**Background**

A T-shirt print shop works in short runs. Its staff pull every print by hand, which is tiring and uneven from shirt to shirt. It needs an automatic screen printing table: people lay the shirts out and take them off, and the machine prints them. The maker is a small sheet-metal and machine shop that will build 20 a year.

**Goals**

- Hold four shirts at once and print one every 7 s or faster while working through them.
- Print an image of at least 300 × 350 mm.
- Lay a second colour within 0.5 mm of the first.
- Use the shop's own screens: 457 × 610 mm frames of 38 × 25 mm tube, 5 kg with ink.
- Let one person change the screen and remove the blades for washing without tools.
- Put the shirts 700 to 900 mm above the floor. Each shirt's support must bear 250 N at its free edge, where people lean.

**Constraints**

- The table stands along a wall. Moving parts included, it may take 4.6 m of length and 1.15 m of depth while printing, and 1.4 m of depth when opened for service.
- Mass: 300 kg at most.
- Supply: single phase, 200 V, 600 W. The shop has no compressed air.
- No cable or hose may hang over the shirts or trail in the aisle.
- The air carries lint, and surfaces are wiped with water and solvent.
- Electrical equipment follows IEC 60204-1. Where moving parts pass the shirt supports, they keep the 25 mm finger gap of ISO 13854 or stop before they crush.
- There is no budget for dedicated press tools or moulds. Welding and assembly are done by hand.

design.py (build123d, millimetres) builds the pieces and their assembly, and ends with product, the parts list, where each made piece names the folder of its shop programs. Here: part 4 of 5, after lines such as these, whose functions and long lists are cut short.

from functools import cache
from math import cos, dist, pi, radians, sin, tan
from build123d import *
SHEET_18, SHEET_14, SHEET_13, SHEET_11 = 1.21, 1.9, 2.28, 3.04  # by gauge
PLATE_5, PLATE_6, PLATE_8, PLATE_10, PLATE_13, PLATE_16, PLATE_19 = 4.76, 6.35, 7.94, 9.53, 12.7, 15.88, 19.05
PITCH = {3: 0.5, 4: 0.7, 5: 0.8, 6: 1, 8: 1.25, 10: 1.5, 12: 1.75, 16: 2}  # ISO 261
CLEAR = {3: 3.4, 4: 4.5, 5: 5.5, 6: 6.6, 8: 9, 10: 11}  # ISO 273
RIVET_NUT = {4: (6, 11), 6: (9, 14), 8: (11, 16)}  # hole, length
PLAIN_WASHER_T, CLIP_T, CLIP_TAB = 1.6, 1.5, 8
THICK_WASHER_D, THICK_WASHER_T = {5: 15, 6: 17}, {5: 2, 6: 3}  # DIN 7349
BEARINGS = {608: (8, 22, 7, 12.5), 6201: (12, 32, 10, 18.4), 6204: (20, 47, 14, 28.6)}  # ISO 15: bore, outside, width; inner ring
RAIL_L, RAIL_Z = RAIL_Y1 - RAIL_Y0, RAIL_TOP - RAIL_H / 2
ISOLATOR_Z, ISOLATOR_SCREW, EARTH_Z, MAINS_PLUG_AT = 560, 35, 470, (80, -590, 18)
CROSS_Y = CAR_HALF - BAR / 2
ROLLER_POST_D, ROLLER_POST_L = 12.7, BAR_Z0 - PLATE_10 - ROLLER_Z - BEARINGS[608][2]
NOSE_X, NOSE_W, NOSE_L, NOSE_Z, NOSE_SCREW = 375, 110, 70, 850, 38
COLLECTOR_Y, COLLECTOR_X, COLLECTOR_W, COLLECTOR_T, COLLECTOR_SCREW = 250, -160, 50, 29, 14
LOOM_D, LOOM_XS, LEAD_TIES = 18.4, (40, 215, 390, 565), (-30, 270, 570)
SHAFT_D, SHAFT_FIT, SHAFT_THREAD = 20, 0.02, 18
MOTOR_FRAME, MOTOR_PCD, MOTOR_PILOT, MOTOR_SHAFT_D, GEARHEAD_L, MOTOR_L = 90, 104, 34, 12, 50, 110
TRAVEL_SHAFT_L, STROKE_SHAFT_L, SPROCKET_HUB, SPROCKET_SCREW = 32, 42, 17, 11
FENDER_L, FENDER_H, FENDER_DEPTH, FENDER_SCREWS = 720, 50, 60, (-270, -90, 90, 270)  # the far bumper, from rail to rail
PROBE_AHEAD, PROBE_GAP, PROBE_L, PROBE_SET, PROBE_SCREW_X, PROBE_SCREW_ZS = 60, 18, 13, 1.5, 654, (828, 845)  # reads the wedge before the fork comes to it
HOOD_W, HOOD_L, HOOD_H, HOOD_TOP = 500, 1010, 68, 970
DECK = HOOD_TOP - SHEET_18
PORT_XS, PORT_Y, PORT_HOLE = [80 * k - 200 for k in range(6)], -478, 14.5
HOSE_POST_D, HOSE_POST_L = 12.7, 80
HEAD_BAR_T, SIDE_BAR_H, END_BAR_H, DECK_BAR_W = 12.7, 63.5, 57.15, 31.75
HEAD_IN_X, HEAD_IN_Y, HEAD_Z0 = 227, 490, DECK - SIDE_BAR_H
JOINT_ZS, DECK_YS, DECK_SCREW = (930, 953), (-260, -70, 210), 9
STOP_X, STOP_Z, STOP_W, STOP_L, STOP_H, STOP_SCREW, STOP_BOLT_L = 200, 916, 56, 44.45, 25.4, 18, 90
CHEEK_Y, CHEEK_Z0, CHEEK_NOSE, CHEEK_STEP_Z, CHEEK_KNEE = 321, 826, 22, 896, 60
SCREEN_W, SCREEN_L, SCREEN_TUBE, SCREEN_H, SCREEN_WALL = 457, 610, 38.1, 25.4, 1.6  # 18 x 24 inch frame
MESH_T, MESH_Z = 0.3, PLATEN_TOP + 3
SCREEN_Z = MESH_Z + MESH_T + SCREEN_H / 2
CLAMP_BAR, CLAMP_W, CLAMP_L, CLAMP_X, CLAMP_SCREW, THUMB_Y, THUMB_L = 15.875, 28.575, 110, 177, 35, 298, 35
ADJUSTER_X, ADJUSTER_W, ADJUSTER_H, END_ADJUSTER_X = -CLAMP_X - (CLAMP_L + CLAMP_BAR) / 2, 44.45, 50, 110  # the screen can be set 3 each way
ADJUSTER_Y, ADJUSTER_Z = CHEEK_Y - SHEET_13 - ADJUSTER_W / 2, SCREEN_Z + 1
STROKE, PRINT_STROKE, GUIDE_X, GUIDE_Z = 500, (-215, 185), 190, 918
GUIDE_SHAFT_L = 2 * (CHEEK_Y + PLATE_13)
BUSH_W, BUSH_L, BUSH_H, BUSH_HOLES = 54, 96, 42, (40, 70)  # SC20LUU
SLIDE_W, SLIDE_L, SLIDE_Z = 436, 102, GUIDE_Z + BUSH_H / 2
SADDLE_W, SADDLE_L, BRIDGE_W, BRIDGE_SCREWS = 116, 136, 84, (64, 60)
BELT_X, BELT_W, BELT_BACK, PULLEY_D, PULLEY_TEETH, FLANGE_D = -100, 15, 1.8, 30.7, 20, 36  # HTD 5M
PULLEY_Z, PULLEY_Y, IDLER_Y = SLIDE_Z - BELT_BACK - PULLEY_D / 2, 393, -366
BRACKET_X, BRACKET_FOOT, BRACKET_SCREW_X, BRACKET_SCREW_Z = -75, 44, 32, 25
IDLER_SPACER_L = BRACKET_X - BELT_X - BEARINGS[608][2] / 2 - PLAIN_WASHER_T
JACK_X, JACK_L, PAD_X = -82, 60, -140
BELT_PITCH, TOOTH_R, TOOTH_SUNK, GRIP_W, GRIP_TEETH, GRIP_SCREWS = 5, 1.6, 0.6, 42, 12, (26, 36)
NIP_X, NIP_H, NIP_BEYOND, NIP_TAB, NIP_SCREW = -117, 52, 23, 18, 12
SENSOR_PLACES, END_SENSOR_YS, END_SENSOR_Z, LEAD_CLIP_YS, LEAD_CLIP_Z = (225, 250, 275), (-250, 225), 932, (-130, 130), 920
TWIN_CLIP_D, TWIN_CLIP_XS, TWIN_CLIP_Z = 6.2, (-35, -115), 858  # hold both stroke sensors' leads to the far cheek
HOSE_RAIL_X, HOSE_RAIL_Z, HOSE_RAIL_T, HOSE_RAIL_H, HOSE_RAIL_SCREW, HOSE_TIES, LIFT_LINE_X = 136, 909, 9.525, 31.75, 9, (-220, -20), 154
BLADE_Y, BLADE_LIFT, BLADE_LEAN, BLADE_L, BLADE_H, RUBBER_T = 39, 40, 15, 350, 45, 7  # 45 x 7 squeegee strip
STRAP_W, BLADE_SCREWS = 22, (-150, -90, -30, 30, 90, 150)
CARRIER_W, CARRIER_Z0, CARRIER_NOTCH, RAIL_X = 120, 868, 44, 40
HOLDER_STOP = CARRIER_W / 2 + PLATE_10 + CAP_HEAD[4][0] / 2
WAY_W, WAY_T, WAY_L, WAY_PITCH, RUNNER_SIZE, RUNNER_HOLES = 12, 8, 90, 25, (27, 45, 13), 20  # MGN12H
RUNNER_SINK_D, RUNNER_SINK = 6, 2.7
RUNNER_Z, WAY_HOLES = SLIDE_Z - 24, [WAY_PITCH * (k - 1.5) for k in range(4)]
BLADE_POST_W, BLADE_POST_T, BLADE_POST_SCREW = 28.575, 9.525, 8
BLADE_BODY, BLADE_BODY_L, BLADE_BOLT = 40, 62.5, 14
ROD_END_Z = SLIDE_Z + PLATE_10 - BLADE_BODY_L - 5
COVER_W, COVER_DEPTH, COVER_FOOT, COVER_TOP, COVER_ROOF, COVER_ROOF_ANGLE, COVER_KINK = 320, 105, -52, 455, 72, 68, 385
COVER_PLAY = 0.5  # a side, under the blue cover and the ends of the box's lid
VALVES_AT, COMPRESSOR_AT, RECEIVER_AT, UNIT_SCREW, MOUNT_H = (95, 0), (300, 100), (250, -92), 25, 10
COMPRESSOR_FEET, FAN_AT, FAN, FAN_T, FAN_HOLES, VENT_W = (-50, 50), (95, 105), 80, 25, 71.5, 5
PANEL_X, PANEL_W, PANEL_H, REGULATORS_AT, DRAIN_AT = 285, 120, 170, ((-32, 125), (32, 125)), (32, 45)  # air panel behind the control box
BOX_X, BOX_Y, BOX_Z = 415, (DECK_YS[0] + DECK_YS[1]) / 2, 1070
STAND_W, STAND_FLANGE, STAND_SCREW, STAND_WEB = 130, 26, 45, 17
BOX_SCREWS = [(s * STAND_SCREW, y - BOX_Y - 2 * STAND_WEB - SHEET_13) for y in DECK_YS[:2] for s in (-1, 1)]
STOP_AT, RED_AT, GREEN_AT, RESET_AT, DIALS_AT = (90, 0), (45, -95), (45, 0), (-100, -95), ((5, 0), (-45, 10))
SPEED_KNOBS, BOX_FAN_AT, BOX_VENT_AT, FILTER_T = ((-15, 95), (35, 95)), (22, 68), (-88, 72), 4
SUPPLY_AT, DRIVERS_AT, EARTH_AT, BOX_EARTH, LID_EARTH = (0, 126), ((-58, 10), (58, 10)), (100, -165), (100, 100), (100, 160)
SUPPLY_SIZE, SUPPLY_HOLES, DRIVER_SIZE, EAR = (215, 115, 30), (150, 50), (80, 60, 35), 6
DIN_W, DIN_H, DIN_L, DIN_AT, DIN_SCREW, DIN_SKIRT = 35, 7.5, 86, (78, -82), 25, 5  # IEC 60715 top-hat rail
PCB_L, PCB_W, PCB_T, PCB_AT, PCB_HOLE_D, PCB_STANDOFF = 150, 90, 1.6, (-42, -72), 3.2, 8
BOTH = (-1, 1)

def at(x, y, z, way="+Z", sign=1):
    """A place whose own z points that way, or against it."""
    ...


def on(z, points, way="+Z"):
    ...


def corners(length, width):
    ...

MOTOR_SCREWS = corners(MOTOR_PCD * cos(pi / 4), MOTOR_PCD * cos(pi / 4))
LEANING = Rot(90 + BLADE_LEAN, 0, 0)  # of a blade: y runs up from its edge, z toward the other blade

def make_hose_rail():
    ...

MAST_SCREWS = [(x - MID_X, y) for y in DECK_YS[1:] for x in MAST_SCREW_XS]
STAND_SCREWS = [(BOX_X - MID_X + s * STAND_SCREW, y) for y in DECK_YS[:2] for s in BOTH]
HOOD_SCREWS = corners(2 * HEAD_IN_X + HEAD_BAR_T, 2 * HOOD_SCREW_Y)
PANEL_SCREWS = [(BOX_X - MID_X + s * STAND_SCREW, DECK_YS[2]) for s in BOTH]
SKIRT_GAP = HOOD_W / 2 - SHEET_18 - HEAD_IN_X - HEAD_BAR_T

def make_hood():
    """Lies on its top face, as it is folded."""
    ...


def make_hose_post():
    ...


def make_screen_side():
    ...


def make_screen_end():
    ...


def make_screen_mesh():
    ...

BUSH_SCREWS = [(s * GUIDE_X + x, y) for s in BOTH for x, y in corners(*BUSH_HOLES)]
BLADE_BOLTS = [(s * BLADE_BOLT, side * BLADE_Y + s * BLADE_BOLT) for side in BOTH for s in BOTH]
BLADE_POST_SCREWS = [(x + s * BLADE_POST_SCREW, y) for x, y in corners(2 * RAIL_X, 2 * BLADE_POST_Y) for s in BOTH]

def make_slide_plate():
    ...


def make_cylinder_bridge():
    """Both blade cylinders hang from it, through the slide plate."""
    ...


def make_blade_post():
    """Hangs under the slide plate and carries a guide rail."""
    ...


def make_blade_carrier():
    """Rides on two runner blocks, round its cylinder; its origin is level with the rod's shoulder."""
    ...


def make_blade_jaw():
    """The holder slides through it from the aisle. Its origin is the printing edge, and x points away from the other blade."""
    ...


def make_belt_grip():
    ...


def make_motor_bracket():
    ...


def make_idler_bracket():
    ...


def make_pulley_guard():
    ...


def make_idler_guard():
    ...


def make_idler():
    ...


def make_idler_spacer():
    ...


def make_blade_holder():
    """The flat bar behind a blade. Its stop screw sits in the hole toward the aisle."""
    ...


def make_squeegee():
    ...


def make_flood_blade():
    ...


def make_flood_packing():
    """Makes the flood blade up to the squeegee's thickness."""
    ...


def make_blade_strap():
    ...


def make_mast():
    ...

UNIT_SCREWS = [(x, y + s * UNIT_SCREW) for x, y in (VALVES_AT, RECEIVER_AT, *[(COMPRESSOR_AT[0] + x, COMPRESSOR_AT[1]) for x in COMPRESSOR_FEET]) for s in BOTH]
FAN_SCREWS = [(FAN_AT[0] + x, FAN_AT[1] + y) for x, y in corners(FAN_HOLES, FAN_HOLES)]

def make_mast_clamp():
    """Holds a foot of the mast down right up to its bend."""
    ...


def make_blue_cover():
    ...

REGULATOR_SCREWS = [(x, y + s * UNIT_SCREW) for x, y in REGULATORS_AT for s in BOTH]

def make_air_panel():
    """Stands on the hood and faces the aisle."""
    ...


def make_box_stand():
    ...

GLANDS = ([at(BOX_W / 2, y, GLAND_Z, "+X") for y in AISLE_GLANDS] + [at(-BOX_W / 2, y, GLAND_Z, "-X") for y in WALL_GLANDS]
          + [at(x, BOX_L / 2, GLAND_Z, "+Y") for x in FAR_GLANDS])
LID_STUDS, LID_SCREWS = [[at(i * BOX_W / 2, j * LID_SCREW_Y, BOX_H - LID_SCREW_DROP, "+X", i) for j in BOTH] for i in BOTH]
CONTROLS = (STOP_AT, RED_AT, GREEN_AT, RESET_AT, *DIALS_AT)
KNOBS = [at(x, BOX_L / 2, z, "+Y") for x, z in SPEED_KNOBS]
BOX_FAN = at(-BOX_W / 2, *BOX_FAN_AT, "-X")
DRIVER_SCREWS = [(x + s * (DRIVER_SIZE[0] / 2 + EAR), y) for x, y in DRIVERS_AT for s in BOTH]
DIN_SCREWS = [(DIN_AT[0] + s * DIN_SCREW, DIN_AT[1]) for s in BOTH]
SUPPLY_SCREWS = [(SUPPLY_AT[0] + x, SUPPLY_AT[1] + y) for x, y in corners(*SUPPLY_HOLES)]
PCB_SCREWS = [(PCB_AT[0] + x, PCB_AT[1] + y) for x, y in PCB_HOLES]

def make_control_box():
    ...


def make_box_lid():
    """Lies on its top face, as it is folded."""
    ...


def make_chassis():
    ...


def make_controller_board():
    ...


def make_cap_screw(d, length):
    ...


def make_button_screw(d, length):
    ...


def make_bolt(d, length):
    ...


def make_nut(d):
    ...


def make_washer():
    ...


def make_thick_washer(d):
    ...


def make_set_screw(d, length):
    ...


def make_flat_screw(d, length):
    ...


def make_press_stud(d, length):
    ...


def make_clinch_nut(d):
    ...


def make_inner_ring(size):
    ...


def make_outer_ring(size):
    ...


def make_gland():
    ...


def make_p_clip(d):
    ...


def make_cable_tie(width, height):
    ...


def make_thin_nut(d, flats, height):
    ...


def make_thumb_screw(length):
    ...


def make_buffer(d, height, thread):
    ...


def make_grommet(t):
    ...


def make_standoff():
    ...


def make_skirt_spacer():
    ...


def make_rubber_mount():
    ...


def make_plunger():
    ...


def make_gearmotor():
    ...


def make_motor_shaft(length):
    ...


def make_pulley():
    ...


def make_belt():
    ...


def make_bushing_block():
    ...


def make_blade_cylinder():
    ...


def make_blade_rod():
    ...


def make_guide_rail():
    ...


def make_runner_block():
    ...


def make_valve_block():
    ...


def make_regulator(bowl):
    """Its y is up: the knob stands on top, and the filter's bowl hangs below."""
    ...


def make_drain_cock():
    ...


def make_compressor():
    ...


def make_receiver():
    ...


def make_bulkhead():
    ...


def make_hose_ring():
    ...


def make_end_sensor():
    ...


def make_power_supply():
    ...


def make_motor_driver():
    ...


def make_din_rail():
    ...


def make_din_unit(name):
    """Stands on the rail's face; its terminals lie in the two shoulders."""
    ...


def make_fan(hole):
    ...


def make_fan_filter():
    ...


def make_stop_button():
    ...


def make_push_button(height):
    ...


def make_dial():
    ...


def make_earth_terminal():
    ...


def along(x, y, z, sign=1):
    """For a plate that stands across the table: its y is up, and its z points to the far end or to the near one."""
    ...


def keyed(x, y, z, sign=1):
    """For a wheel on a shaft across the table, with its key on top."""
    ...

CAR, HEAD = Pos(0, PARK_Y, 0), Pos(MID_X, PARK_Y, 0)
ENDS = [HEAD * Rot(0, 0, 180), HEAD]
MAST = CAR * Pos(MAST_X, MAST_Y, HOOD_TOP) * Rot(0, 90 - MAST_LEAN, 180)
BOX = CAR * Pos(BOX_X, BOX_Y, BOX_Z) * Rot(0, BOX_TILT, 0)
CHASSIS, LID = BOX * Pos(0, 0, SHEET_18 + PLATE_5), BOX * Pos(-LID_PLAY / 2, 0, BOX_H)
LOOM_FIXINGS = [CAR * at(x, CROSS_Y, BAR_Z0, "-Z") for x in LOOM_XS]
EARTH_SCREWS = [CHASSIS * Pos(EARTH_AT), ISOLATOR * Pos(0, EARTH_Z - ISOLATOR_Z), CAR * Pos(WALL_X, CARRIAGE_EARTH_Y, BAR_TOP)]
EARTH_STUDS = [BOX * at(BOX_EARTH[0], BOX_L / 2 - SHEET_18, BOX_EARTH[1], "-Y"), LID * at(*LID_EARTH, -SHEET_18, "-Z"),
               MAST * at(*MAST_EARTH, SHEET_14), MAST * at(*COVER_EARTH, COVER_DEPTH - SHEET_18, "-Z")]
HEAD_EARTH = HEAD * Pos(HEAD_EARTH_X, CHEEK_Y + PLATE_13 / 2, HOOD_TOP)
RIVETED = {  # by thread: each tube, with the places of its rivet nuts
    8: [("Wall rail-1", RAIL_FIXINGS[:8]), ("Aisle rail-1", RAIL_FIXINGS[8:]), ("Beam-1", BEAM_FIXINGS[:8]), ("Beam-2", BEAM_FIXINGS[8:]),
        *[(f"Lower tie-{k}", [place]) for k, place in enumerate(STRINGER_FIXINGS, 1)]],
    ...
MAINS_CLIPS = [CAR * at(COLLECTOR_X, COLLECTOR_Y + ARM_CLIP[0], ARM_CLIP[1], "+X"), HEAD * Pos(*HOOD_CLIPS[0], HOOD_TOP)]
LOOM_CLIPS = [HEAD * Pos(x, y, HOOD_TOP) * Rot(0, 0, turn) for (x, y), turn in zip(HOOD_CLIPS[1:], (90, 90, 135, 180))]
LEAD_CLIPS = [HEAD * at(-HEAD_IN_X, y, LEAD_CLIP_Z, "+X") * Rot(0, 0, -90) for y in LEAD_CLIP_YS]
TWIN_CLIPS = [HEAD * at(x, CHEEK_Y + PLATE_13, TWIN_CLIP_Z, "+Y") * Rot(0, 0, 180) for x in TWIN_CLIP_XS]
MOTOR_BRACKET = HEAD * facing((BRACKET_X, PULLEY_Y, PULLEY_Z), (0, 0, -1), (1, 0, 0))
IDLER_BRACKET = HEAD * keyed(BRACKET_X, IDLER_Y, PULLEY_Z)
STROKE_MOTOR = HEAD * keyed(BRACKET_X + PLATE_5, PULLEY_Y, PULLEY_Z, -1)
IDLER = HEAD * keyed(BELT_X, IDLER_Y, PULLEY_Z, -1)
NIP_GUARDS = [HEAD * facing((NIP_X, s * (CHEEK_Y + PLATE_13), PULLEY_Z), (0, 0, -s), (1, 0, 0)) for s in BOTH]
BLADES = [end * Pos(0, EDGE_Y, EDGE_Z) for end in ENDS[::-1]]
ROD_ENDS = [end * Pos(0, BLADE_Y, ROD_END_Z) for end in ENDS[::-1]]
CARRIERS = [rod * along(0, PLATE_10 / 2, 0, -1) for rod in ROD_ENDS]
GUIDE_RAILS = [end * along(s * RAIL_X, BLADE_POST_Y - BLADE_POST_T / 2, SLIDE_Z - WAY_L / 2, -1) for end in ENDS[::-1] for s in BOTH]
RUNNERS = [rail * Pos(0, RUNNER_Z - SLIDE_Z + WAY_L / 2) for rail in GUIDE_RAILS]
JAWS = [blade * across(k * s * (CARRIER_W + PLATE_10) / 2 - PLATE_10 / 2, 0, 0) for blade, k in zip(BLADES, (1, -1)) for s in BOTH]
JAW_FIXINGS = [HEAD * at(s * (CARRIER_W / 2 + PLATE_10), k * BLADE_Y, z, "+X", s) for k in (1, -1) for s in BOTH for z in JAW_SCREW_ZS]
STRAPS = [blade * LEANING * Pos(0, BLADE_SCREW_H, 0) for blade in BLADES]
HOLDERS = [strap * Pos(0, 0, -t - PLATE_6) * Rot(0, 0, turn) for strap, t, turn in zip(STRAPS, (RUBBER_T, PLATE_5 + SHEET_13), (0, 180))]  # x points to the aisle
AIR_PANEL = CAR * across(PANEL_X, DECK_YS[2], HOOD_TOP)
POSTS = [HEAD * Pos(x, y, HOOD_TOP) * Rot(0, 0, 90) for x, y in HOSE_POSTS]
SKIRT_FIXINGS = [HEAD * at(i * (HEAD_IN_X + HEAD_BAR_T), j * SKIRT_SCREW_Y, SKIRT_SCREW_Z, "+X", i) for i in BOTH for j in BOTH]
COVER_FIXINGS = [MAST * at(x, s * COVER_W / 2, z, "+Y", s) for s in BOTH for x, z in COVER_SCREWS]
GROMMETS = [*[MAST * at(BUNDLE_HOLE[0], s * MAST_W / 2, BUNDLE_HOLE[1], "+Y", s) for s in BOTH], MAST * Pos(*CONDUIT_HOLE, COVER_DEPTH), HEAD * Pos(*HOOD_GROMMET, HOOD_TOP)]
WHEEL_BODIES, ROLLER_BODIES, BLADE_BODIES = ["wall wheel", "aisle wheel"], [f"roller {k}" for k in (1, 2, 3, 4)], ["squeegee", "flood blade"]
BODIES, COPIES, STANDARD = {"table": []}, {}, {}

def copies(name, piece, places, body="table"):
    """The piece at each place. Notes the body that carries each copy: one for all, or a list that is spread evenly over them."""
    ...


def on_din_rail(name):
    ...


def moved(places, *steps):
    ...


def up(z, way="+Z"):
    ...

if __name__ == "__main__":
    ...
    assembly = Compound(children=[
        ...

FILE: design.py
        *copies("Register screw", make_thumb_screw(30), moved(ENDS, at(END_ADJUSTER_X, SCREEN_L / 2 + 30, ADJUSTER_Z, "+Y")), "head"),  # Register screw
        *copies("Screen side", make_screen_side(), moved(ENDS, Pos((SCREEN_W - SCREEN_TUBE) / 2, 0, SCREEN_Z) * Rot(0, 0, 90)), "head"),  # Screen side
        *copies("Screen end", make_screen_end(), moved(ENDS, Pos(0, (SCREEN_L - SCREEN_TUBE) / 2, SCREEN_Z) * Rot(0, 0, 180)), "head"),  # Screen end
        *copies("Screen mesh", make_screen_mesh(), [HEAD * up(MESH_Z)], "head"),  # Screen mesh
        *copies("Motor bracket", make_motor_bracket(), [MOTOR_BRACKET], "head"),  # Motor bracket
        *copies("Idler bracket", make_idler_bracket(), [IDLER_BRACKET], "head"),  # Idler bracket
        *copies("Bracket screw", make_cap_screw(6, 16), [HEAD * at(BRACKET_X + BRACKET_SCREW_X, s * (CHEEK_Y + PLATE_13 + PLATE_5), PULLEY_Z + k * BRACKET_SCREW_Z, "+Y", s) for s in BOTH for k in BOTH], "head"),  # Bracket screw
        *copies("Stroke motor", make_gearmotor(), [STROKE_MOTOR], "head"),  # Stroke motor
        *copies("Stroke motor shaft", make_motor_shaft(STROKE_SHAFT_L), [STROKE_MOTOR], "pulley"),  # Stroke motor shaft
        *copies("Stroke motor screw", make_cap_screw(6, 16), moved([STROKE_MOTOR], *on(PLATE_5, MOTOR_SCREWS)), "head"),  # Stroke motor screw
        *copies("Pulley", make_pulley(), [HEAD * keyed(BELT_X, PULLEY_Y, PULLEY_Z, -1)], "pulley"),  # Pulley
        *copies("Pulley screw", make_set_screw(4, 6), [HEAD * at(BELT_X, PULLEY_Y + MOTOR_SHAFT_D / 2 + 6, PULLEY_Z, "+Y")], "pulley"),  # Pulley screw
        *copies("Idler", make_idler(), [IDLER], "idler"),  # Idler
        *copies("Idler bearing outer", make_outer_ring(608), [IDLER * up(-BEARINGS[608][2] / 2)], "idler"),  # Idler bearing outer
        *copies("Idler bearing inner", make_inner_ring(608), [IDLER * up(-BEARINGS[608][2] / 2)], "head"),  # Idler bearing inner
        *copies("Idler spacer", make_idler_spacer(), [IDLER_BRACKET * up(-IDLER_SPACER_L - PLAIN_WASHER_T)], "head"),  # Idler spacer
        *copies("Idler washer", make_washer(), moved([IDLER_BRACKET], up(-PLAIN_WASHER_T), up(PLATE_5)), "head"),  # Idler washer
        *copies("Idler screw", make_cap_screw(8, 45), [IDLER * up(BEARINGS[608][2] / 2)], "head"),  # Idler screw
        *copies("Idler nut", make_nut(8), [IDLER_BRACKET * up(PLATE_5 + PLAIN_WASHER_T)], "head"),  # Idler nut
        *copies("Tension screw", make_bolt(5, JACK_L), [HEAD * at(JACK_X, IDLER_Y + ROLLER_POST_D / 2 + JACK_L, PULLEY_Z, "+Y")], "head"),  # Tension screw
        *copies("Tension nut", make_nut(5), [HEAD * at(JACK_X, -CHEEK_Y, PULLEY_Z, "+Y")], "head"),  # Tension nut
        *copies("Belt", make_belt(), [HEAD * keyed(BELT_X, (PULLEY_Y + IDLER_Y) / 2, PULLEY_Z)], "head"),  # Belt
        *copies("Idler guard", make_idler_guard(), NIP_GUARDS[:1], "head"),  # Idler guard
        *copies("Pulley guard", make_pulley_guard(), NIP_GUARDS[1:], "head"),  # Pulley guard
        *copies("Nip guard screw", make_button_screw(5, 10), moved(NIP_GUARDS, *[at(s * NIP_SCREW, SHEET_18, -NIP_SCREW, "+Y") for s in BOTH]), "head"),  # Nip guard screw
        *copies("Stroke buffer", make_buffer(20, CHEEK_Y - (STROKE + SLIDE_L) / 2, 6), [HEAD * at(PAD_X, s * CHEEK_Y, SLIDE_Z + PLATE_10 / 2, "-Y", s) for s in BOTH], "head"),  # Stroke buffer
        *copies("Stroke sensor", make_end_sensor(), [HEAD * at(-HEAD_IN_X, y, END_SENSOR_Z, "+X") for y in END_SENSOR_YS], "head"),  # Stroke sensor
        *copies("Stroke sensor screw", make_button_screw(4, 12), [HEAD * at(4 - HEAD_IN_X, y, END_SENSOR_Z, "+X") for y in END_SENSOR_YS], "head"),  # Stroke sensor screw
        *copies("Hose rail", make_hose_rail(), [HEAD * Pos(HOSE_RAIL_X, 0, HOSE_RAIL_Z)], "head"),  # Hose rail
        *copies("Hose rail screw", make_cap_screw(5, 25), [HEAD * at(HOSE_RAIL_X, i * (CHEEK_Y + PLATE_13), HOSE_RAIL_Z + j * HOSE_RAIL_SCREW, "+Y", i) for i in BOTH for j in BOTH], "head"),  # Hose rail screw
        *copies("Hose tie", make_cable_tie(HOSE_RAIL_T + 12.4, HOSE_RAIL_H), [HEAD * along(HOSE_RAIL_X, y, HOSE_RAIL_Z) for y in HOSE_TIES], "head"),  # Hose tie
        *copies("Lead clip", make_p_clip(3.2), LEAD_CLIPS, "head"),  # Lead clip
        *copies("Twin lead clip", make_p_clip(TWIN_CLIP_D), TWIN_CLIPS, "head"),  # Twin lead clip
        *copies("Cable clamp", make_p_clip(8), MAINS_CLIPS, ["carriage", "head"]),  # Cable clamp
        *copies("Loom clip", make_p_clip(LOOM_D), LOOM_CLIPS + LOOM_FIXINGS, ["head", "carriage"]),  # Loom clip
        *copies("Loom screw", make_button_screw(4, 12), moved(LOOM_FIXINGS, up(CLIP_T)), "carriage"),  # Loom screw
        *copies("Clip screw", make_button_screw(5, 10), moved([*MAINS_CLIPS, *LEAD_CLIPS, *LOOM_CLIPS, *TWIN_CLIPS], up(CLIP_T)), ["carriage"] + ["head"] * 9),  # Clip screw
        *copies("Clip nut", make_nut(5), [MAINS_CLIPS[0] * up(-SHEET_11, "-Z")], "carriage"),  # Clip nut

        *copies("Slide plate", make_slide_plate(), [HEAD * up(SLIDE_Z)], "slide"),  # Slide plate
        *copies("Bushing block", make_bushing_block(), [HEAD * Pos(s * GUIDE_X, 0, SLIDE_Z) for s in BOTH], "slide"),  # Bushing block
        *copies("Bushing screw", make_cap_screw(6, 20), moved([HEAD], *on(SLIDE_Z + PLATE_10, BUSH_SCREWS)), "slide"),  # Bushing screw
        *copies("Belt grip", make_belt_grip(), [HEAD * Pos(BELT_X, 0, SLIDE_Z - BELT_BACK - PLATE_6)], "slide"),  # Belt grip
        *copies("Grip screw", make_cap_screw(5, 16), [HEAD * at(BELT_X + x, y, SLIDE_Z - BELT_BACK - PLATE_6, "-Z") for x, y in corners(*GRIP_SCREWS)], "slide"),  # Grip screw
        *copies("Cylinder bridge", make_cylinder_bridge(), [HEAD * up(SLIDE_Z + PLATE_10)], "slide"),  # Cylinder bridge
        *copies("Bridge screw", make_flat_screw(5, 12), moved([HEAD], *on(SLIDE_Z + PLATE_10 + PLATE_5, corners(*BRIDGE_SCREWS))), "slide"),  # Bridge screw
        *copies("Blade cylinder", make_blade_cylinder(), moved(ENDS[::-1], Pos(0, BLADE_Y, SLIDE_Z + PLATE_10)), "slide"),  # Blade cylinder
        *copies("Blade cylinder screw", make_flat_screw(5, 12), moved([HEAD], *on(SLIDE_Z + PLATE_10 + PLATE_5, BLADE_BOLTS)), "slide"),  # Blade cylinder screw
        *copies("Blade post", make_blade_post(), moved(GUIDE_RAILS, up(-BLADE_POST_T)), "slide"),  # Blade post
        *copies("Blade post screw", make_cap_screw(5, 20), moved([HEAD], *on(SLIDE_Z + PLATE_10, BLADE_POST_SCREWS)), "slide"),  # Blade post screw
        *copies("Guide rail", make_guide_rail(), GUIDE_RAILS, "slide"),  # Guide rail
        *copies("Guide rail screw", make_button_screw(4, 14), moved(GUIDE_RAILS, *[at(0, y, -BLADE_POST_T, "-Z") for y in WAY_HOLES]), "slide"),  # Guide rail screw
        *copies("Runner block", make_runner_block(), RUNNERS, BLADE_BODIES),  # Runner block
        *copies("Runner screw", make_cap_screw(3, 10), moved(RUNNERS, *on(RUNNER_SIZE[2] + PLATE_10 - RUNNER_SINK, corners(RUNNER_HOLES, RUNNER_HOLES))), BLADE_BODIES),  # Runner screw
        *copies("Blade rod", make_blade_rod(), ROD_ENDS, BLADE_BODIES),  # Blade rod
        *copies("Blade carrier", make_blade_carrier(), CARRIERS, BLADE_BODIES),  # Blade carrier
        *copies("Rod screw", make_button_screw(6, 20), moved(ROD_ENDS, up(CARRIER_Z0 - ROD_END_Z, "-Z")), BLADE_BODIES),  # Rod screw
        *copies("Blade jaw", make_blade_jaw(), JAWS, BLADE_BODIES),  # Blade jaw
        *copies("Jaw washer", make_thick_washer(5), JAW_FIXINGS, BLADE_BODIES),  # Jaw washer
        *copies("Jaw screw", make_cap_screw(5, 20), moved(JAW_FIXINGS, up(THICK_WASHER_T[5])), BLADE_BODIES),  # Jaw screw
        *copies("Blade hand screw", make_thumb_screw(25), moved(HOLDERS, at((CARRIER_W + PLATE_10) / 2, 0, -25, "-Z")), BLADE_BODIES),  # Blade hand screw
        *copies("Jaw plunger", make_plunger(), moved(HOLDERS, at(-(CARRIER_W + PLATE_10) / 2, 0, 0, "-Z")), BLADE_BODIES),  # Jaw plunger
        *copies("Blade holder", make_blade_holder(), HOLDERS, BLADE_BODIES),  # Blade holder
        *copies("Holder stop", make_cap_screw(4, 6), moved(HOLDERS, at(HOLDER_STOP, 0, 0, "-Z")), BLADE_BODIES),  # Holder stop
        *copies("Squeegee", make_squeegee(), [BLADES[0] * LEANING * up(-RUBBER_T)], "squeegee"),  # Squeegee
        *copies("Flood blade", make_flood_blade(), [BLADES[1] * LEANING * up(-PLATE_5 - SHEET_13)], "flood blade"),  # Flood blade
        *copies("Flood packing", make_flood_packing(), [STRAPS[1] * up(-PLATE_5)], "flood blade"),  # Flood packing
        *copies("Blade strap", make_blade_strap(), STRAPS, BLADE_BODIES),  # Blade strap
        *copies("Squeegee screw", make_flat_screw(5, 20), [STRAPS[0] * Pos(x, 0, PLATE_6) for x in BLADE_SCREWS], "squeegee"),  # Squeegee screw
        *copies("Flood blade screw", make_flat_screw(5, 20), [STRAPS[1] * Pos(x, 0, PLATE_6) for x in BLADE_SCREWS], "flood blade"),  # Flood blade screw

        *copies("Hood", make_hood(), [HEAD * up(HOOD_TOP, "-Z")], "head"),  # Hood
        *copies("Hood screw", make_button_screw(5, 10), moved([HEAD], *on(HOOD_TOP, HOOD_SCREWS)), "head"),  # Hood screw
        *copies("Skirt spacer", make_skirt_spacer(), SKIRT_FIXINGS, "head"),  # Skirt spacer
        *copies("Skirt screw", make_button_screw(4, 8), moved(SKIRT_FIXINGS, up(SKIRT_GAP + SHEET_18)), "head"),  # Skirt screw
        *copies("Bulkhead elbow", make_bulkhead(), [HEAD * Pos(x, PORT_Y, HOOD_TOP) for x in PORT_XS], "head"),  # Bulkhead elbow
        *copies("Bulkhead nut", make_thin_nut(14, 17, 4), [HEAD * at(x, PORT_Y, DECK, "-Z") for x in PORT_XS], "head"),  # Bulkhead nut
        *copies("Hose post", make_hose_post(), POSTS, "head"),  # Hose post
        *copies("Hose post stud", make_set_screw(6, 20), moved(POSTS, up(9.5)), "head"),  # Hose post stud
        *copies("Hose ring", make_hose_ring(), moved(POSTS, up(HOSE_POST_L)), "head"),  # Hose ring
        *copies("Mast", make_mast(), [MAST], "head"),  # Mast
        *copies("Mast clamp", make_mast_clamp(), moved([HEAD], *on(HOOD_TOP + SHEET_14, MAST_SCREWS[::2])), "head"),  # Mast clamp
        *copies("Mast screw", make_cap_screw(6, 20), moved([HEAD], *on(HOOD_TOP + SHEET_14 + PLATE_6, MAST_SCREWS)), "head"),  # Mast screw
        *copies("Valve block", make_valve_block(), [MAST * Pos(*VALVES_AT, SHEET_14)], "head"),  # Valve block
        *copies("Compressor", make_compressor(), [MAST * Pos(*COMPRESSOR_AT, SHEET_14 + MOUNT_H)], "head"),  # Compressor
        *copies("Receiver", make_receiver(), [MAST * Pos(*RECEIVER_AT, SHEET_14)], "head"),  # Receiver
        *copies("Air unit screw", make_button_screw(5, 10), moved([MAST], *on(0, UNIT_SCREWS[:4], "-Z")), "head"),  # Air unit screw
        *copies("Rubber mount", make_rubber_mount(), moved([MAST], *on(SHEET_14 + MOUNT_H, UNIT_SCREWS[4:], "-Z")), "head"),  # Rubber mount
        *copies("Mount screw", make_button_screw(5, 6), moved([MAST], *on(0, UNIT_SCREWS[4:], "-Z")), "head"),  # Mount screw
        *copies("Air panel", make_air_panel(), [AIR_PANEL], "head"),  # Air panel
        *copies("Air panel screw", make_button_screw(6, 12), moved([HEAD], *on(HOOD_TOP + SHEET_13, PANEL_SCREWS)), "head"),  # Air panel screw
        *copies("Regulator", make_regulator(75), [AIR_PANEL * Pos(*REGULATORS_AT[0], SHEET_13)], "head"),  # Regulator
        *copies("Squeegee regulator", make_regulator(25), [AIR_PANEL * Pos(*REGULATORS_AT[1], SHEET_13)], "head"),  # Squeegee regulator
        *copies("Regulator screw", make_button_screw(5, 10), moved([AIR_PANEL], *on(0, REGULATOR_SCREWS, "-Z")), "head"),  # Regulator screw
        *copies("Drain cock", make_drain_cock(), [AIR_PANEL * Pos(*DRAIN_AT, SHEET_13)], "head"),  # Drain cock
        *copies("Drain cock nut", make_thin_nut(14, 17, 4), [AIR_PANEL * at(*DRAIN_AT, 0, "-Z")], "head"),  # Drain cock nut
        *copies("Fan", make_fan(CLEAR[4]), [MAST * Pos(*FAN_AT, SHEET_14)], "head"),  # Fan
        *copies("Fan screw", make_button_screw(4, 30), moved([MAST], *on(0, FAN_SCREWS, "-Z")), "head"),  # Fan screw
        *copies("Fan nut", make_nut(4), moved([MAST], *on(SHEET_14 + FAN_T, FAN_SCREWS)), "head"),  # Fan nut
        *copies("Blue cover", make_blue_cover(), [MAST * up(COVER_DEPTH - SHEET_18)], "head"),  # Blue cover
        *copies("Cover nut", make_clinch_nut(4), moved(COVER_FIXINGS, up(-SHEET_18 - COVER_PLAY - SHEET_14, "-Z")), "head"),  # Cover nut
        *copies("Cover screw", make_button_screw(4, 8), COVER_FIXINGS, "head"),  # Cover screw
        *copies("Mast grommet", make_grommet(SHEET_14), GROMMETS[:2], "head"),  # Mast grommet
        *copies("Grommet", make_grommet(SHEET_18), GROMMETS[2:], "head"),  # Grommet
        *copies("Box stand", make_box_stand(), [CAR * along(BOX_X, y - STAND_WEB, HOOD_TOP, -1) for y in DECK_YS[:2]], "head"),  # Box stand
        *copies("Stand screw", make_button_screw(6, 12), moved([HEAD], *on(HOOD_TOP + SHEET_13, STAND_SCREWS)), "head"),  # Stand screw
        *copies("Stand nut", make_clinch_nut(5), moved([BOX], *on(-SHEET_13, BOX_SCREWS, "-Z")), "head"),  # Stand nut
        *copies("Control box", make_control_box(), [BOX], "head"),  # Control box
        *copies("Chassis", make_chassis(), [BOX * up(SHEET_18)], "head"),  # Chassis
        *copies("Box screw", make_button_screw(5, 12), moved([CHASSIS], *on(0, BOX_SCREWS)), "head"),  # Box screw
        *copies("Power supply", make_power_supply(), [CHASSIS * Pos(SUPPLY_AT)], "head"),  # Power supply
        *copies("Supply screw", make_flat_screw(4, 10), moved([CHASSIS], *on(-PLATE_5, SUPPLY_SCREWS, "-Z")), "head"),  # Supply screw
        *copies("Motor driver", make_motor_driver(), moved([CHASSIS], *on(0, DRIVERS_AT)), "head"),  # Motor driver
        *copies("Driver screw", make_cap_screw(4, 6), moved([CHASSIS], *on(2, DRIVER_SCREWS)), "head"),  # Driver screw
        *copies("DIN rail", make_din_rail(), [CHASSIS * Pos(DIN_AT)], "head"),  # DIN rail
        *copies("DIN rail screw", make_button_screw(4, 5), moved([CHASSIS], *on(1, DIN_SCREWS)), "head"),  # DIN rail screw
        *copies("Fuse block", make_din_unit("Fuse block"), [on_din_rail("Fuse block")], "head"),  # Fuse block
        *copies("Breaker", make_din_unit("Breaker"), [on_din_rail("Breaker")], "head"),  # Breaker
        *copies("Safety relay", make_din_unit("Safety relay"), [on_din_rail("Safety relay")], "head"),  # Safety relay
        *copies("Earth terminal", make_earth_terminal(), [*EARTH_SCREWS, *EARTH_STUDS, HEAD_EARTH], ["head", "table", "carriage"] + ["head"] * 5),  # Earth terminal
        *copies("Earth screw", make_cap_screw(4, 6), moved(EARTH_SCREWS[:1], up(2)), "head"),  # Earth screw
        *copies("Frame earth screw", make_cap_screw(4, 12), moved([*EARTH_SCREWS[1:], HEAD_EARTH], up(2)), ["table", "carriage", "head"]),  # Frame earth screw
        *copies("Earth stud", make_press_stud(4, 10), [place * up(-t) for place, t in zip(EARTH_STUDS, (SHEET_18, SHEET_18, SHEET_14, SHEET_18))], "head"),  # Earth stud
        *copies("Earth nut", make_nut(4), moved(EARTH_STUDS, up(2)), "head"),  # Earth nut
        *copies("Standoff", make_standoff(), moved([CHASSIS], *on(0, PCB_SCREWS)), "head"),  # Standoff
        *copies("Controller board", make_controller_board(), [CHASSIS * Pos(*PCB_AT, PCB_STANDOFF)], "head"),  # Controller board
        *copies("Board screw", make_cap_screw(3, 6), moved([CHASSIS], *on(PCB_STANDOFF + PCB_T, PCB_SCREWS)), "head"),  # Board screw
        *copies("Gland", make_gland(), moved([BOX], *GLANDS), "head"),  # Gland
        *copies("Gland nut", make_thin_nut(16, 20, 4), moved(moved([BOX], *GLANDS), up(-SHEET_18, "-Z")), "head"),  # Gland nut
        *copies("Box fan", make_fan(4), [BOX * BOX_FAN * up(-SHEET_18, "-Z")], "head"),  # Box fan
        *copies("Fan filter", make_fan_filter(), [BOX * BOX_FAN], "head"),  # Fan filter
        *copies("Box fan screw", make_button_screw(4, 16), moved([BOX * BOX_FAN], *on(FILTER_T, corners(FAN_HOLES, FAN_HOLES))), "head"),  # Box fan screw
        *copies("Speed knob", make_dial(), moved([BOX], *KNOBS), "head"),  # Speed knob
        *copies("Speed knob nut", make_thin_nut(22, 27, 5), moved(moved([BOX], *KNOBS), up(-SHEET_18, "-Z")), "head"),  # Speed knob nut
        *copies("Box lid", make_box_lid(), [LID * up(0, "-Z")], "head"),  # Box lid
        *copies("Lid stud", make_press_stud(4, 6), moved(moved([BOX], *LID_STUDS), up(-SHEET_18)), "head"),  # Lid stud
        *copies("Lid nut", make_clinch_nut(4), moved(moved([BOX], *LID_SCREWS), up(-SHEET_18, "-Z")), "head"),  # Lid nut
        *copies("Lid screw", make_button_screw(4, 8), moved(moved([BOX], *LID_SCREWS), up(SHEET_18)), "head"),  # Lid screw
        *copies("Emergency stop", make_stop_button(), [LID * Pos(STOP_AT)], "head"),  # Emergency stop
        *copies("Halt button", make_push_button(12), [LID * Pos(RED_AT)], "head"),  # Halt button
        *copies("Start button", make_push_button(12), [LID * Pos(GREEN_AT)], "head"),  # Start button
        *copies("Reset button", make_push_button(8), [LID * Pos(RESET_AT)], "head"),  # Reset button
        *copies("Mode switch", make_dial(), [LID * Pos(DIALS_AT[0])], "head"),  # Mode switch
        *copies("Pass switch", make_dial(), [LID * Pos(DIALS_AT[1])], "head"),  # Pass switch
        *copies("Control nut", make_thin_nut(22, 27, 5), moved([LID], *on(-SHEET_18, CONTROLS, "-Z")), "head"),  # Control nut
    ])

    BLUE, BLACK, WHITE, ZINC, ALLOY = "#1632a0 paint", "black paint", "#ecebe4 paint", "zinc steel", "aluminium"
    S235, DC01, C45, FREE, INOX = "mild steel S235", "steel DC01", "steel C45", "free-cutting steel 11SMnPb30", "stainless steel 304"
    MADE = [
        (S235, BLUE, ["Feed leg", "Leg", "Upper tie", "Lower tie", "Post", "Cap plate", "Foot plate", "Stringer lug", "Wall rail", "Aisle rail", "Buffer plate", "Beam", "Middle stringer", "Aisle stringer"]),
        (S235, BLACK, ["Platen arm", "Platen seat", "Wall bar", "Aisle bar", "Near bar", "Far bar", "Hinge stub", "End shoe", "Wheel hanger", "Roller plate", "Motor plate", "Motor gusset", "Pivot boss", "Hook", "Collector arm"]),
        (S235, ZINC, ["Platen backing", "Motor bracket", "Idler bracket", "Clamp bar", "Adjuster block", "Cylinder bridge", "Blade post", "Blade jaw", "Roller post", "Idler spacer", "End washer", "Sensor bracket", "Mast clamp"]),
        (DC01, BLACK, ["Chain guard", "Apron", "Shaft guard", "Pulley guard", "Idler guard", "Box stand", "Air panel"]),
        (DC01, WHITE, ["Control box", "Box lid"]),
        (DC01, "#0a58b4 paint", ["Mast", "Blue cover"]),
        (C45, "steel", ["Cross shaft", "Hinge shaft"]),
        (C45, "blackened steel", ["Register block", "Latch fork"]),
        (FREE, ZINC, ["Drive hub", "Idle hub", "Stub axle", "Axle spacer", "Pivot bush"]),
        (INOX, "stainless steel", ["Hood", "Nose bracket", "Wear plate", "Screen ledge"]),
        ("aluminium 6061-T6", ALLOY, ["Cheek", "Side bar", "End bar", "Deck bar", "Hose rail", "Slide plate", "Latch guide", "Hose post", "Blade carrier", "Blade holder", "Blade strap", "Flood blade", "Flood packing", "Chassis"]),
        ("aluminium 6061-T6", BLACK, ["Bearing housing", "Near hinge housing", "Far hinge housing", "Stop block"]),
        ("aluminium 6063-T6", ALLOY, ["Screen side", "Screen end"]),
        ("plywood", "#dcc070 paint", ["Platen"]),
        ("aluminium 6061-T6", WHITE, ["Dog knob"]),
        ("acetal (POM)", "black plastic", ["Dog collar"]),
        ("felt", "dark grey felt", ["Wiper"]),
        ("fabric", "#e8dc8c fabric", ["Screen mesh"]),
        ("FR4", "green plastic", ["Controller board"]),
    ]

    def bought(name, finish, grams, *threads, material=None):
        return {"bought": name, "finish": finish, "grams": grams, "threads": [t for some in threads for t in some], **({"material": material} if material else {})}

    def thread(d, depth, places=(up(0),), male=False, pitch=None):
        return [{"male": male, "d": d, "pitch": pitch or PITCH[d], "from": place.position, "to": (place * up(-depth)).position} for place in places]

    def each(name, *numbers):
        return [f"{name}-{k}" for k in numbers] or COPIES[name]

    def share(name, k, of):
        """The copies that belong to the k-th of so many like groups."""
        count = len(COPIES[name]) // of
        return COPIES[name][(k - 1) * count:k * count]

    def joined(first, second, how):
        """Pairs the copies off; a shorter second list is spread evenly over the first."""
        return [[a, second[k * len(second) // len(first)], how] for k, a in enumerate(first)]

    def put(names, way=None, travel=40):
        names = names if isinstance(names, list) else COPIES.get(names, [names])
        return {"put": names, "from": way, "travel": travel} if way else {"put": names}

    def both(names, way, travel=40):
        """The first half of the copies comes from against that way, the second from that way."""
        names = names if isinstance(names, list) else COPIES[names]
        return [put(names[:len(names) // 2], [-v for v in way], travel), put(names[len(names) // 2:], way, travel)]

    def from_within(name):
        """Copies that lie at the near and the far end in turn, each put from the middle."""
        return both(each(name)[1::2] + each(name)[::2], FAR)

    def group(name, *steps):
        return {"group": name, "steps": list(steps)}

    def way_of(place, x=0, y=0, z=0):
        return [round(v, 6) for v in (place * Pos(x, y, z)).position - place.position]

    def hinge(name, parent, place, axis, **more):
        return {"name": name, "type": "hinge", "on": parent, "moves": name, "at": place.position, "axis": axis, **more}

    def slide(name, parent, place, axis, limits, **more):
        return {"name": name, "type": "slide", "on": parent, "moves": name, "at": place.position, "axis": axis, "range": limits, **more}

    def spots(body, place, *points):
        return [(body, (place * Pos(p)).position) for p in points]

    def cable(d, finish, *runs, bend=5):
        """A lead along corner points, each rounded with up to so many diameters."""
        path = [spot for run in runs for spot in run]
        legs = [b - a for (_, a), (_, b) in zip(path, path[1:])]
        wanted = [0, *[tan(radians(u.get_angle(v)) / 2) for u, v in zip(legs, legs[1:])], 0]
        room = [(leg.length - 1) / (a + b + 1e-9) for leg, a, b in zip(legs, wanted, wanted[1:])]
        through = [[*path[0], legs[0].normalized()]]
        for k, (body, corner) in enumerate(path[1:-1]):
            cut, u, v = wanted[k + 1] * min(bend * d, room[k], room[k + 1]), legs[k].normalized(), legs[k + 1].normalized()
            through += [[body, corner - u * cut, u], [body, corner + v * cut, v]] if cut > 0.5 else [[body, corner, u]]
        return {"d": d, "finish": finish, "through": through + [[*path[-1], legs[-1].normalized()]]}

    AISLE, WALL, FAR, NEAR, ABOVE, BELOW = [1, 0, 0], [-1, 0, 0], [0, 1, 0], [0, -1, 0], [0, 0, 1], [0, 0, -1]
    OVER_BOX, UNDER_BOX, BOX_AISLE, BOX_WALL = way_of(BOX, z=1), way_of(BOX, z=-1), way_of(BOX, x=1), way_of(BOX, x=-1)
    MAST_FRONT, MAST_BACK = way_of(MAST, z=1), way_of(MAST, z=-1)
    LEGS = each("Feed leg") + each("Leg")
    TRAVEL_UNIT = "brushless DC motor 24 V 50 W with 50:1 gearhead, Hall feedback and spring-applied brake"
    STROKE_UNIT = "brushless DC motor 24 V 120 W with 10:1 gearhead and Hall feedback"
    LIFT_UNIT = "air cylinder 40 x 125, bushed eyes, with pilot check valve, breather and reed switches"
    LATCH_UNIT = "compact air cylinder 20 x 20 with reed switch"
    BLADE_UNIT = "compact air cylinder 25 x 40 with throttles"
    WAY_UNIT = "miniature linear ball guide MGN12H, rail 90 long, tapped from below"
    FEED_UNIT = "enclosed conductor rail with sprung collector, 3 poles 250 V 16 A"
    FOOT_THREADS = thread(5, 10, [at(0, s * UNIT_SCREW, 0, "-Z") for s in BOTH])
    BOUGHT = {
        "Levelling foot": bought("levelling foot M16 x 75, pad 60", ZINC, 330, thread(16, 75, [up(100)], male=True)),
        **{f"Rivet nut M{d}": bought(f"steel rivet nut M{d}, knurled, flush head", ZINC, d - 2.5, thread(d, length)) for d, (_, length) in RIVET_NUT.items()},
        "Beam end cap": bought("ribbed tube insert 2 x 2 inch", "black plastic", 13, material="LDPE"),
        "Stringer end cap": bought("ribbed tube insert 1.5 x 1.5 inch", "black plastic", 8, material="LDPE"),
        "Arm end cap": bought("ribbed tube insert 2 x 3 inch", "black plastic", 18, material="LDPE"),
        "Bar tie": bought("cable tie 4.8 x 200", "black plastic", 1, material="PA6") | {"flexible": True},
        "Hose tie": bought("cable tie 4.8 x 160", "black plastic", 1, material="PA6") | {"flexible": True},
        "Lead tie": bought("cable tie 4.8 x 200", "black plastic", 1, material="PA6") | {"flexible": True},
        "Lead clip": bought("nylon P-clip 3.2", "white plastic", 1),
        "Twin lead clip": bought("nylon P-clip 6", "white plastic", 1),
        "Cable clamp": bought("nylon P-clip 8", "black plastic", 1),
        "Loom clip": bought("nylon P-clip 18", "white plastic", 3),
        "Datum strip": bought("anodised slot profile 30 x 60, slot 8, cut to length and drilled", ALLOY, 7000, material="aluminium 6063-T6"),
        "Dog bolt": bought("hammer-head bolt M8 x 25 for slot 8", ZINC, 13, thread(8, 25, male=True)),
        "Wave spring": bought("multi-wave spring 20.4 x 27, 4 turns of 0.5, free height 5.5, 200 N at 2.9", "steel", 4, material="spring steel"),
        "Hinge wave spring": bought("multi-wave spring 20.4 x 27, 8 turns of 0.62, free height 11, 300 N at 7", "steel", 9, material="spring steel"),
        "Clamp bar washer": bought("thick washer DIN 7349 for M6", ZINC, 4.5),
        "Jaw washer": bought("thick washer DIN 7349 for M5", ZINC, 2.4),
        "Skirt spacer": bought("hexagon spacer M4 x 9, male and female", ZINC, 3, thread(4, 8, male=True), thread(4, 7.5, [up(SKIRT_GAP)])),
        "Rubber mount": bought("rubber mount 20 x 10, M5 male and female", "black rubber", 9, thread(5, 8, male=True), thread(5, 5, [up(MOUNT_H)])),
        "End buffer": bought("rubber buffer 25 x 25, stud M8", "black rubber", 25, thread(8, 10, male=True)),
        "Stroke buffer": bought("rubber buffer 20 x 20, stud M6", "black rubber", 10, thread(6, 10, male=True)),
        "Conductor rail": bought(FEED_UNIT, "dark grey plastic", 3500),
        "Conductor": bought(FEED_UNIT, "copper", 338, material="copper"),
        "Collector shoe": bought(FEED_UNIT, "copper", 12, material="copper"),

        "Collector": bought(FEED_UNIT, "black plastic", 120, thread(5, 10, [at(0, s * COLLECTOR_SCREW, 0, "-X") for s in BOTH])),
        "Isolator": bought("enclosed emergency-off main switch with 10 A fuse, 30 mA residual current breaker and cord glands, 250 V", "grey plastic", 450, thread(5, 10, [at(0, s * ISOLATOR_SCREW, 0, "-Z") for s in BOTH])),
        "Mains plug": bought("locking mains plug L6-15P with earth, 250 V 15 A", "black plastic", 80),
        "Key": bought("parallel key DIN 6885 A 6 x 6 x 14", "steel", 4),
        "Tyre": bought("polyurethane tyre 80 x 63 x 22, on a steel band", "black plastic", 90),
        "Axle sprocket": bought("sprocket 06B 16 teeth, bore 20 with keyway", "blackened steel", 140, thread(5, 7, [at(0, -17, SPROCKET_SCREW, "-Y")])),
        "Motor sprocket": bought("sprocket 06B 16 teeth, bore 12 with keyway", "blackened steel", 170, thread(5, 11, [at(0, -17, SPROCKET_SCREW, "-Y")])),
        "Chain": bought("roller chain 06B-1, 36 links", "steel", 140),
        "Travel motor": bought(TRAVEL_UNIT, BLACK, 2500, thread(6, 15, on(0, MOTOR_SCREWS))),
        "Travel motor shaft": bought(TRAVEL_UNIT, "steel", 65),
        "Stroke motor": bought(STROKE_UNIT, BLACK, 2100, thread(6, 15, on(0, MOTOR_SCREWS))),
        "Stroke motor shaft": bought(STROKE_UNIT, "steel", 65),
        "Pulley": bought("timing pulley HTD 5M 20 teeth for 15 belt, bore 12 with keyway", ALLOY, 35, thread(4, 9.3, [at(0, PULLEY_D / 2, 0, "+Y")])),
        "Idler": bought("toothed idler HTD 5M 20 teeth for 15 belt, with a seat for a 608 bearing", ALLOY, 20, material="aluminium 6061-T6"),
        "Belt": bought("open-ended timing belt HTD 5M-15, cut to length", "black rubber", 90),
        "Belt grip": bought("toothed clamp plate for HTD 5M-15", ALLOY, 30, material="aluminium 6061-T6"),
        "Guide shaft": bought("hardened and ground linear shaft 20 h6, cut to length, ends tapped M8", "steel", 1630, thread(8, SHAFT_THREAD, [at(s * GUIDE_SHAFT_L / 2, 0, 0, "+X", s) for s in BOTH]), material="hardened shaft steel"),
        "Bushing block": bought("linear ball bearing unit SC20LUU, two sealed bushings", ALLOY, 510, thread(6, 12, on(0, corners(*BUSH_HOLES)))),
        "Lift barrel": bought(LIFT_UNIT, ALLOY, 700),
        "Lift rod": bought(LIFT_UNIT, "chrome", 380),
        "Latch cylinder": bought(LATCH_UNIT, ALLOY, 130),
        "Latch rod": bought(LATCH_UNIT, "chrome", 30, thread(6, 10, male=True)),
        "Blade cylinder": bought(BLADE_UNIT, ALLOY, 170, thread(5, 12, [at(s * BLADE_BOLT, s * BLADE_BOLT, 0) for s in BOTH])),
        "Blade rod": bought(BLADE_UNIT, "chrome", 55, thread(6, 12, [up(0, "-Z")])),
        "Guide rail": bought(WAY_UNIT, "steel", 58, thread(4, 6, [at(0, y, 0, "-Z") for y in WAY_HOLES])),
        "Runner block": bought(WAY_UNIT, "steel", 54, thread(3, 4, on(RUNNER_SIZE[2], corners(RUNNER_HOLES, RUNNER_HOLES)))),  # a pair bears 72 N m; the drag gives 17 at most
        "Jaw plunger": bought("spring ball plunger M6 x 14, 30 N", "stainless steel", 2, thread(6, 13, [up(14)], male=True)),
        "Squeegee": bought("cast polyurethane squeegee strip 45 x 7, 70 Shore A, knife-cut edge, cut to length and punched", "#d07020 rubber", 130, material="TPU"),
        "Dog sensor": bought("photoelectric sensor M12 with background suppression, 2 to 20 mm, 24 V NPN", "chrome", 30, thread(12, 29, male=True, pitch=1)),
        "Station sensor": bought("photoelectric sensor M18, diffuse, 24 V NPN", "chrome", 65, thread(18, 24, male=True, pitch=1)),
        "Sensor nut": bought("sensor lock nut M18 x 1", "chrome", 8, thread(18, 4, [up(4)], pitch=1)),
        "Stop sensor": bought("laser sensor M12 with background suppression, 1 mm spot, 10 to 50 mm, 24 V NPN", "chrome", 30, thread(12, PROBE_L, male=True, pitch=1)),
        "Stop sensor nut": bought("sensor lock nut M12 x 1", "chrome", 4, thread(12, 4, [up(4)], pitch=1)),
        "Stroke sensor": bought("flat inductive proximity sensor, 5 mm on all metals, 24 V NPN", "black plastic", 15),
        "Bumper": bought("foam safety bumper switch 110 long, 63 deep, two normally closed contacts 24 V", "black plastic", 110, thread(6, 10, [at(s * NOSE_SCREW, 0, 0) for s in BOTH])),
        "Far bumper": bought("foam safety bumper switch 720 long, 60 deep, two normally closed contacts 24 V", "black plastic", 750, thread(6, 10, [at(x, 0, 0, "-Z") for x in FENDER_SCREWS])),
        "Beam sender": bought("single-beam safety light barrier, sender, 24 V", "black plastic", 15),
        "Beam receiver": bought("single-beam safety light barrier, receiver, two normally closed outputs 24 V", "black plastic", 15),
        "Bumper screw": bought("knurled thumb screw M6 x 10", "chrome", 18, thread(6, 10, male=True)),
        "Hand screw": bought("knurled thumb screw M6 x 35", "chrome", 24, thread(6, THUMB_L, male=True)),
        "Blade hand screw": bought("knurled thumb screw M6 x 25", "chrome", 22, thread(6, 25, male=True)),
        "Register screw": bought("knurled thumb screw M6 x 30", "chrome", 23, thread(6, 30, male=True)),
        "Junction box": bought("terminal box with sixteen spring terminals and a sealing comb, 24 V", ALLOY, 60),
        "Bulkhead elbow": bought("push-in bulkhead elbow M14 x 1, tube 8 to 6", "chrome", 20, thread(14, 7, male=True, pitch=1)),
        "Bulkhead nut": bought("bulkhead lock nut M14 x 1", "chrome", 3, thread(14, 4, [up(4)], pitch=1)),
        "Hose ring": bought("hose guide ring 31, stud M6", "white plastic", 6, thread(6, 10, male=True)),
        "Grommet": bought("open grommet for a 36 hole in 1.2 sheet", "black rubber", 3, material="rubber"),
        "Mast grommet": bought("open grommet for a 36 hole in 2 sheet", "black rubber", 3, material="rubber"),
        "Valve block": bought("manifold with one 5/3 exhaust-centre and three 5/2 solenoid valves 24 V 1 W, throttles, silencers, a 4 bar regulator and a pilot-vented back-pressure valve", "grey plastic", 600, FOOT_THREADS),
        "Regulator": bought("filter regulator G1/8 with gauge and bowl drain, 7 bar", "grey plastic", 220, FOOT_THREADS),
        "Squeegee regulator": bought("relieving regulator G1/8 with gauge, 1 to 4 bar", "grey plastic", 160, FOOT_THREADS),
        "Drain cock": bought("bulkhead drain cock M14 x 1, tube 6", "chrome", 45, thread(14, 16, male=True, pitch=1)),
        "Drain cock nut": bought("bulkhead lock nut M14 x 1", "chrome", 3, thread(14, 4, [up(4)], pitch=1)),
        "Compressor": bought("oil-free compressor 200 V 350 W for continuous duty, 32 l/min at 8 bar, with check valve, unloader, pressure switch and thermal cut-out", ALLOY, 4600,
                             thread(5, 10, [at(x, s * UNIT_SCREW, 0, "-Z") for x in COMPRESSOR_FEET for s in BOTH])),
        "Fan": bought("fan 80 x 80 x 25, 200 V 5 W, double insulated", "black plastic", 100),
        "Box fan": bought("fan 80 x 80 x 25, 24 V 2 W, with M4 inserts", "black plastic", 85, thread(4, FAN_T, on(FAN_T, corners(FAN_HOLES, FAN_HOLES)))),
        "Fan filter": bought("filter grille 80 x 80 with lint mat", "white plastic", 20),
        "Receiver": bought("air receiver 1.3 l, 16 bar, with safety valve and drain port", "stainless steel", 1050, FOOT_THREADS),
        "Power supply": bought("enclosed power supply 200 V to 24 V 350 W, overload-protected", ALLOY, 760, thread(4, 6.5, on(0, corners(*SUPPLY_HOLES), "-Z"))),
        "DIN rail": bought("top-hat rail 35 x 7.5, cut to length", ZINC, 28),
        "Fuse block": bought("four DIN rail fuse terminals 32 V with fuses of 2, 1, 5 and 7.5 A", "grey plastic", 60),
        "Motor driver": bought("brushless motor driver 24 V 10 A with adjustable current limit, two speed inputs, brake output, brake release input and alarm contact", "black plastic", 180),
        "Safety relay": bought("two-channel safety relay 24 V with monitored manual reset, contacts 3 x 8 A", "yellow plastic", 160),
        "Breaker": bought("two-pole circuit breaker 250 V C6", "white plastic", 220),
        "Earth terminal": bought("earth ring terminal M4 with toothed washer", "brass", 2),
        "Standoff": bought("hexagon spacer M3 x 8, male and female", "brass", 2, thread(3, 4, male=True), thread(3, 6, [up(PCB_STANDOFF)])),
        "Ledge nut": {"bought": "CLINCH M6", "finish": "stainless steel", "material": "stainless steel 17-4PH"},  # the hardened kind, for stainless sheet
        "Gland": {"bought": "GLAND M16", "finish": "light grey plastic"},
        "Gland nut": bought("gland lock nut M16 x 1.5", "light grey plastic", 1, thread(16, 4, [up(4)], pitch=1.5)),
        "Emergency stop": bought("emergency stop button 22 mm, two normally closed contacts, 24 V", "#e8401c plastic", 50, thread(22, 14, male=True, pitch=1)),
        "Halt button": bought("push button 22 mm, 24 V", "red plastic", 25, thread(22, 14, male=True, pitch=1)),
        "Start button": bought("push button 22 mm, 24 V", "#20a090 plastic", 25, thread(22, 14, male=True, pitch=1)),
        "Reset button": bought("illuminated push button 22 mm, LED 24 V 0.5 W", "#283c96 plastic", 30, thread(22, 14, male=True, pitch=1)),
        "Mode switch": bought("selector switch 22 mm, three positions, 24 V", "black plastic", 30, thread(22, 14, male=True, pitch=1)),
        "Pass switch": bought("selector switch 22 mm, four positions, 24 V", "dark grey plastic", 30, thread(22, 14, male=True, pitch=1)),
        "Speed knob": bought("panel potentiometer 22 mm, 10 k, 24 V", "black plastic", 30, thread(22, 14, male=True, pitch=1)),
        **dict.fromkeys(("Control nut", "Speed knob nut"), bought("panel lock nut M22 x 1", "black plastic", 2, thread(22, 5, [up(5)], pitch=1))),
    }
    PIECES = {name: {"folder": name.lower().replace(" ", "_"), "material": material, "finish": finish} for material, finish, names in MADE for name in names}
    PIECES["Stop block"]["threads"] = thread(10, STOP_H, [at(0, CROSS_Y - HEAD_IN_Y - HEAD_BAR_T, STOP_H / 2)])
    PIECES["Foot plate"]["threads"] = thread(16, PLATE_16, [up(PLATE_16)])
    PIECES |= STANDARD | BOUGHT

    def leg_frame(k):
        wall_leg, aisle_leg = LEGS[2 * k - 2:2 * k]
        return group(f"leg frame {k}", put(wall_leg), put(f"Lower tie-{k}", AISLE), put(f"Post-{k}", ABOVE), put(f"Upper tie-{k}", AISLE), put(aisle_leg, AISLE),
                     put(share("Cap plate", k, 4), ABOVE), put(share("Foot plate", k, 4), BELOW), put(f"Stringer lug-{k}", AISLE),
                     *rivet_nuts(f"Lower tie-{k}", wall_leg), put(share("Foot nut", k, 4), BELOW), put(share("Levelling foot", k, 4), BELOW, 90))

    def rivet_rows():
        for d, rows in RIVETED.items():
            names = iter(each(f"Rivet nut M{d}"))
            for owner, places in rows:
                yield owner, [next(names) for _ in places], way_of(places[0], z=1)

    def rivet_nuts(*tubes):
        return [put(names, way) for owner, names, way in rivet_rows() if owner in tubes]

    def platen(k):
        return [group(f"arm {k}", put(f"Platen arm-{k}"), put(f"Platen seat-{k}", ABOVE), *both(share("Arm end cap", k, 4), AISLE)), put(f"@arm {k}", ABOVE, 150),
                put(share("Arm bolt", k, 4), ABOVE, 110),
                group(f"platen {k}", put(f"Platen backing-{k}"), put(share("Levelling stud", k, 4), ABOVE, 50), put(f"Platen-{k}", ABOVE),
                      put(share("Platen screw", k, 4), BELOW), put(share("Levelling nut", k, 4), BELOW)),
                put(f"@platen {k}", ABOVE, 100), put(share("Seat nut", k, 4), BELOW)]

    def bearing(name, k):
        return [f"{name} outer-{k}", f"{name} inner-{k}"]

    def housing(k, name, way):
        return group(f"housing {k}", put(name), put(bearing("Shaft bearing", k), way))

    def blade(k, *layers):
        inward, outward = way_of(STRAPS[k - 1], z=1), way_of(STRAPS[k - 1], z=-1)
        return group(f"blade {k}", put(f"Blade holder-{k}"), *[put(name, inward) for name in (*layers, f"Blade strap-{k}", f"{layers[0]} screw")], put(f"Holder stop-{k}", outward))

    def carrier(k, outward, inward):
        return group(f"carrier {k}", put(f"Blade carrier-{k}"), *[put(list(unit), outward) for unit in zip(share("Guide rail", k, 2), share("Runner block", k, 2))],
                     put(share("Runner screw", k, 2), inward), put(share("Blade post", k, 2), outward), put(share("Guide rail screw", k, 2), outward),
                     put([f"Blade cylinder-{k}", f"Blade rod-{k}"], ABOVE, 70), put(f"Rod screw-{k}", BELOW),
                     *[step for name in ("Blade jaw", "Jaw washer", "Jaw screw") for step in both(share(name, k, 2), AISLE)])

    def cheek(k, outward, inward, bracket):
        return [put(f"Cheek-{k}"), put(f"@ledge {k}", inward), put(f"Register screw-{k + 2}", outward), put(share("Clamp bar", k, 2), inward), put(f"Adjuster block-{k}", inward),
                put(share("Clamp bar washer", k, 2), outward), put(share("Clamp bar screw", k, 2), outward), put(f"Register nut-{k}", WALL), put(f"Register screw-{k}", WALL),
                put(share("Hand screw", k, 2), ABOVE), put(f"Stroke buffer-{k}", inward), put(bracket, outward), put(share("Bracket screw", k, 2), outward)]

    TABLE_STEPS = [
        *[leg_frame(k) for k in (1, 2, 3, 4)], put("@leg frame 1"), put("Middle stringer", ABOVE), *[put(f"@leg frame {k}", FAR, RAIL_L) for k in (2, 3, 4)],
        put("Stringer bolt", ABOVE, 70), put("Aisle stringer", AISLE, 60), put("Lug bolt", ABOVE, 60),
        *[step for k in (1, 2) for step in (group(f"beam {k}", put(f"Beam-{k}"), *rivet_nuts(f"Beam-{k}")), put(f"@beam {k}", NEAR, RAIL_L))], put("Beam bolt", ABOVE, 80),
        *both("Beam end cap", FAR), *both("Stringer end cap", FAR),
        group("wall rail", put("Wall rail"), *both(each("Buffer plate", 1, 2), FAR), *rivet_nuts("Wall rail-1")),
        group("aisle rail", put("Aisle rail"), *both(each("Buffer plate", 3, 4), FAR), *rivet_nuts("Aisle rail-1")),
        put("@wall rail", ABOVE), put("@aisle rail", ABOVE), put("Rail bolt", BELOW), *both(each("End buffer", 2, 4, 1, 3), FAR),
        group("strip", put("Datum strip"), *[put(name, FAR, RAIL_L) for name in each("Dog bolt")], put("Dog collar", ABOVE), put("Dog knob", ABOVE)),
        put("@strip", AISLE), put("Strip screw", AISLE, 50), put("Register block", WALL), put("Block screw", WALL),
        put("Isolator", NEAR), put("Isolator screw", FAR, 50), put("Earth terminal-2", NEAR), put("Frame earth screw-1", NEAR), put("Mains plug", NEAR),
        *[step for k in (1, 2, 3, 4) for step in platen(k)],
    ]
    # On the carriage and the head, screws get medium thread locker, but for those of settings, blades, covers and earth leads; bearing seats get retaining compound.
    CARRIAGE_STEPS = [
        housing(1, "Bearing housing-1", WALL), housing(2, "Bearing housing-2", AISLE), housing(3, "Near hinge housing", NEAR), housing(4, "Far hinge housing", FAR),
        *[group(f"drive wheel {k}", put(f"Drive hub-{k}"), put(f"Tyre-{k}", AISLE)) for k in (1, 2)],
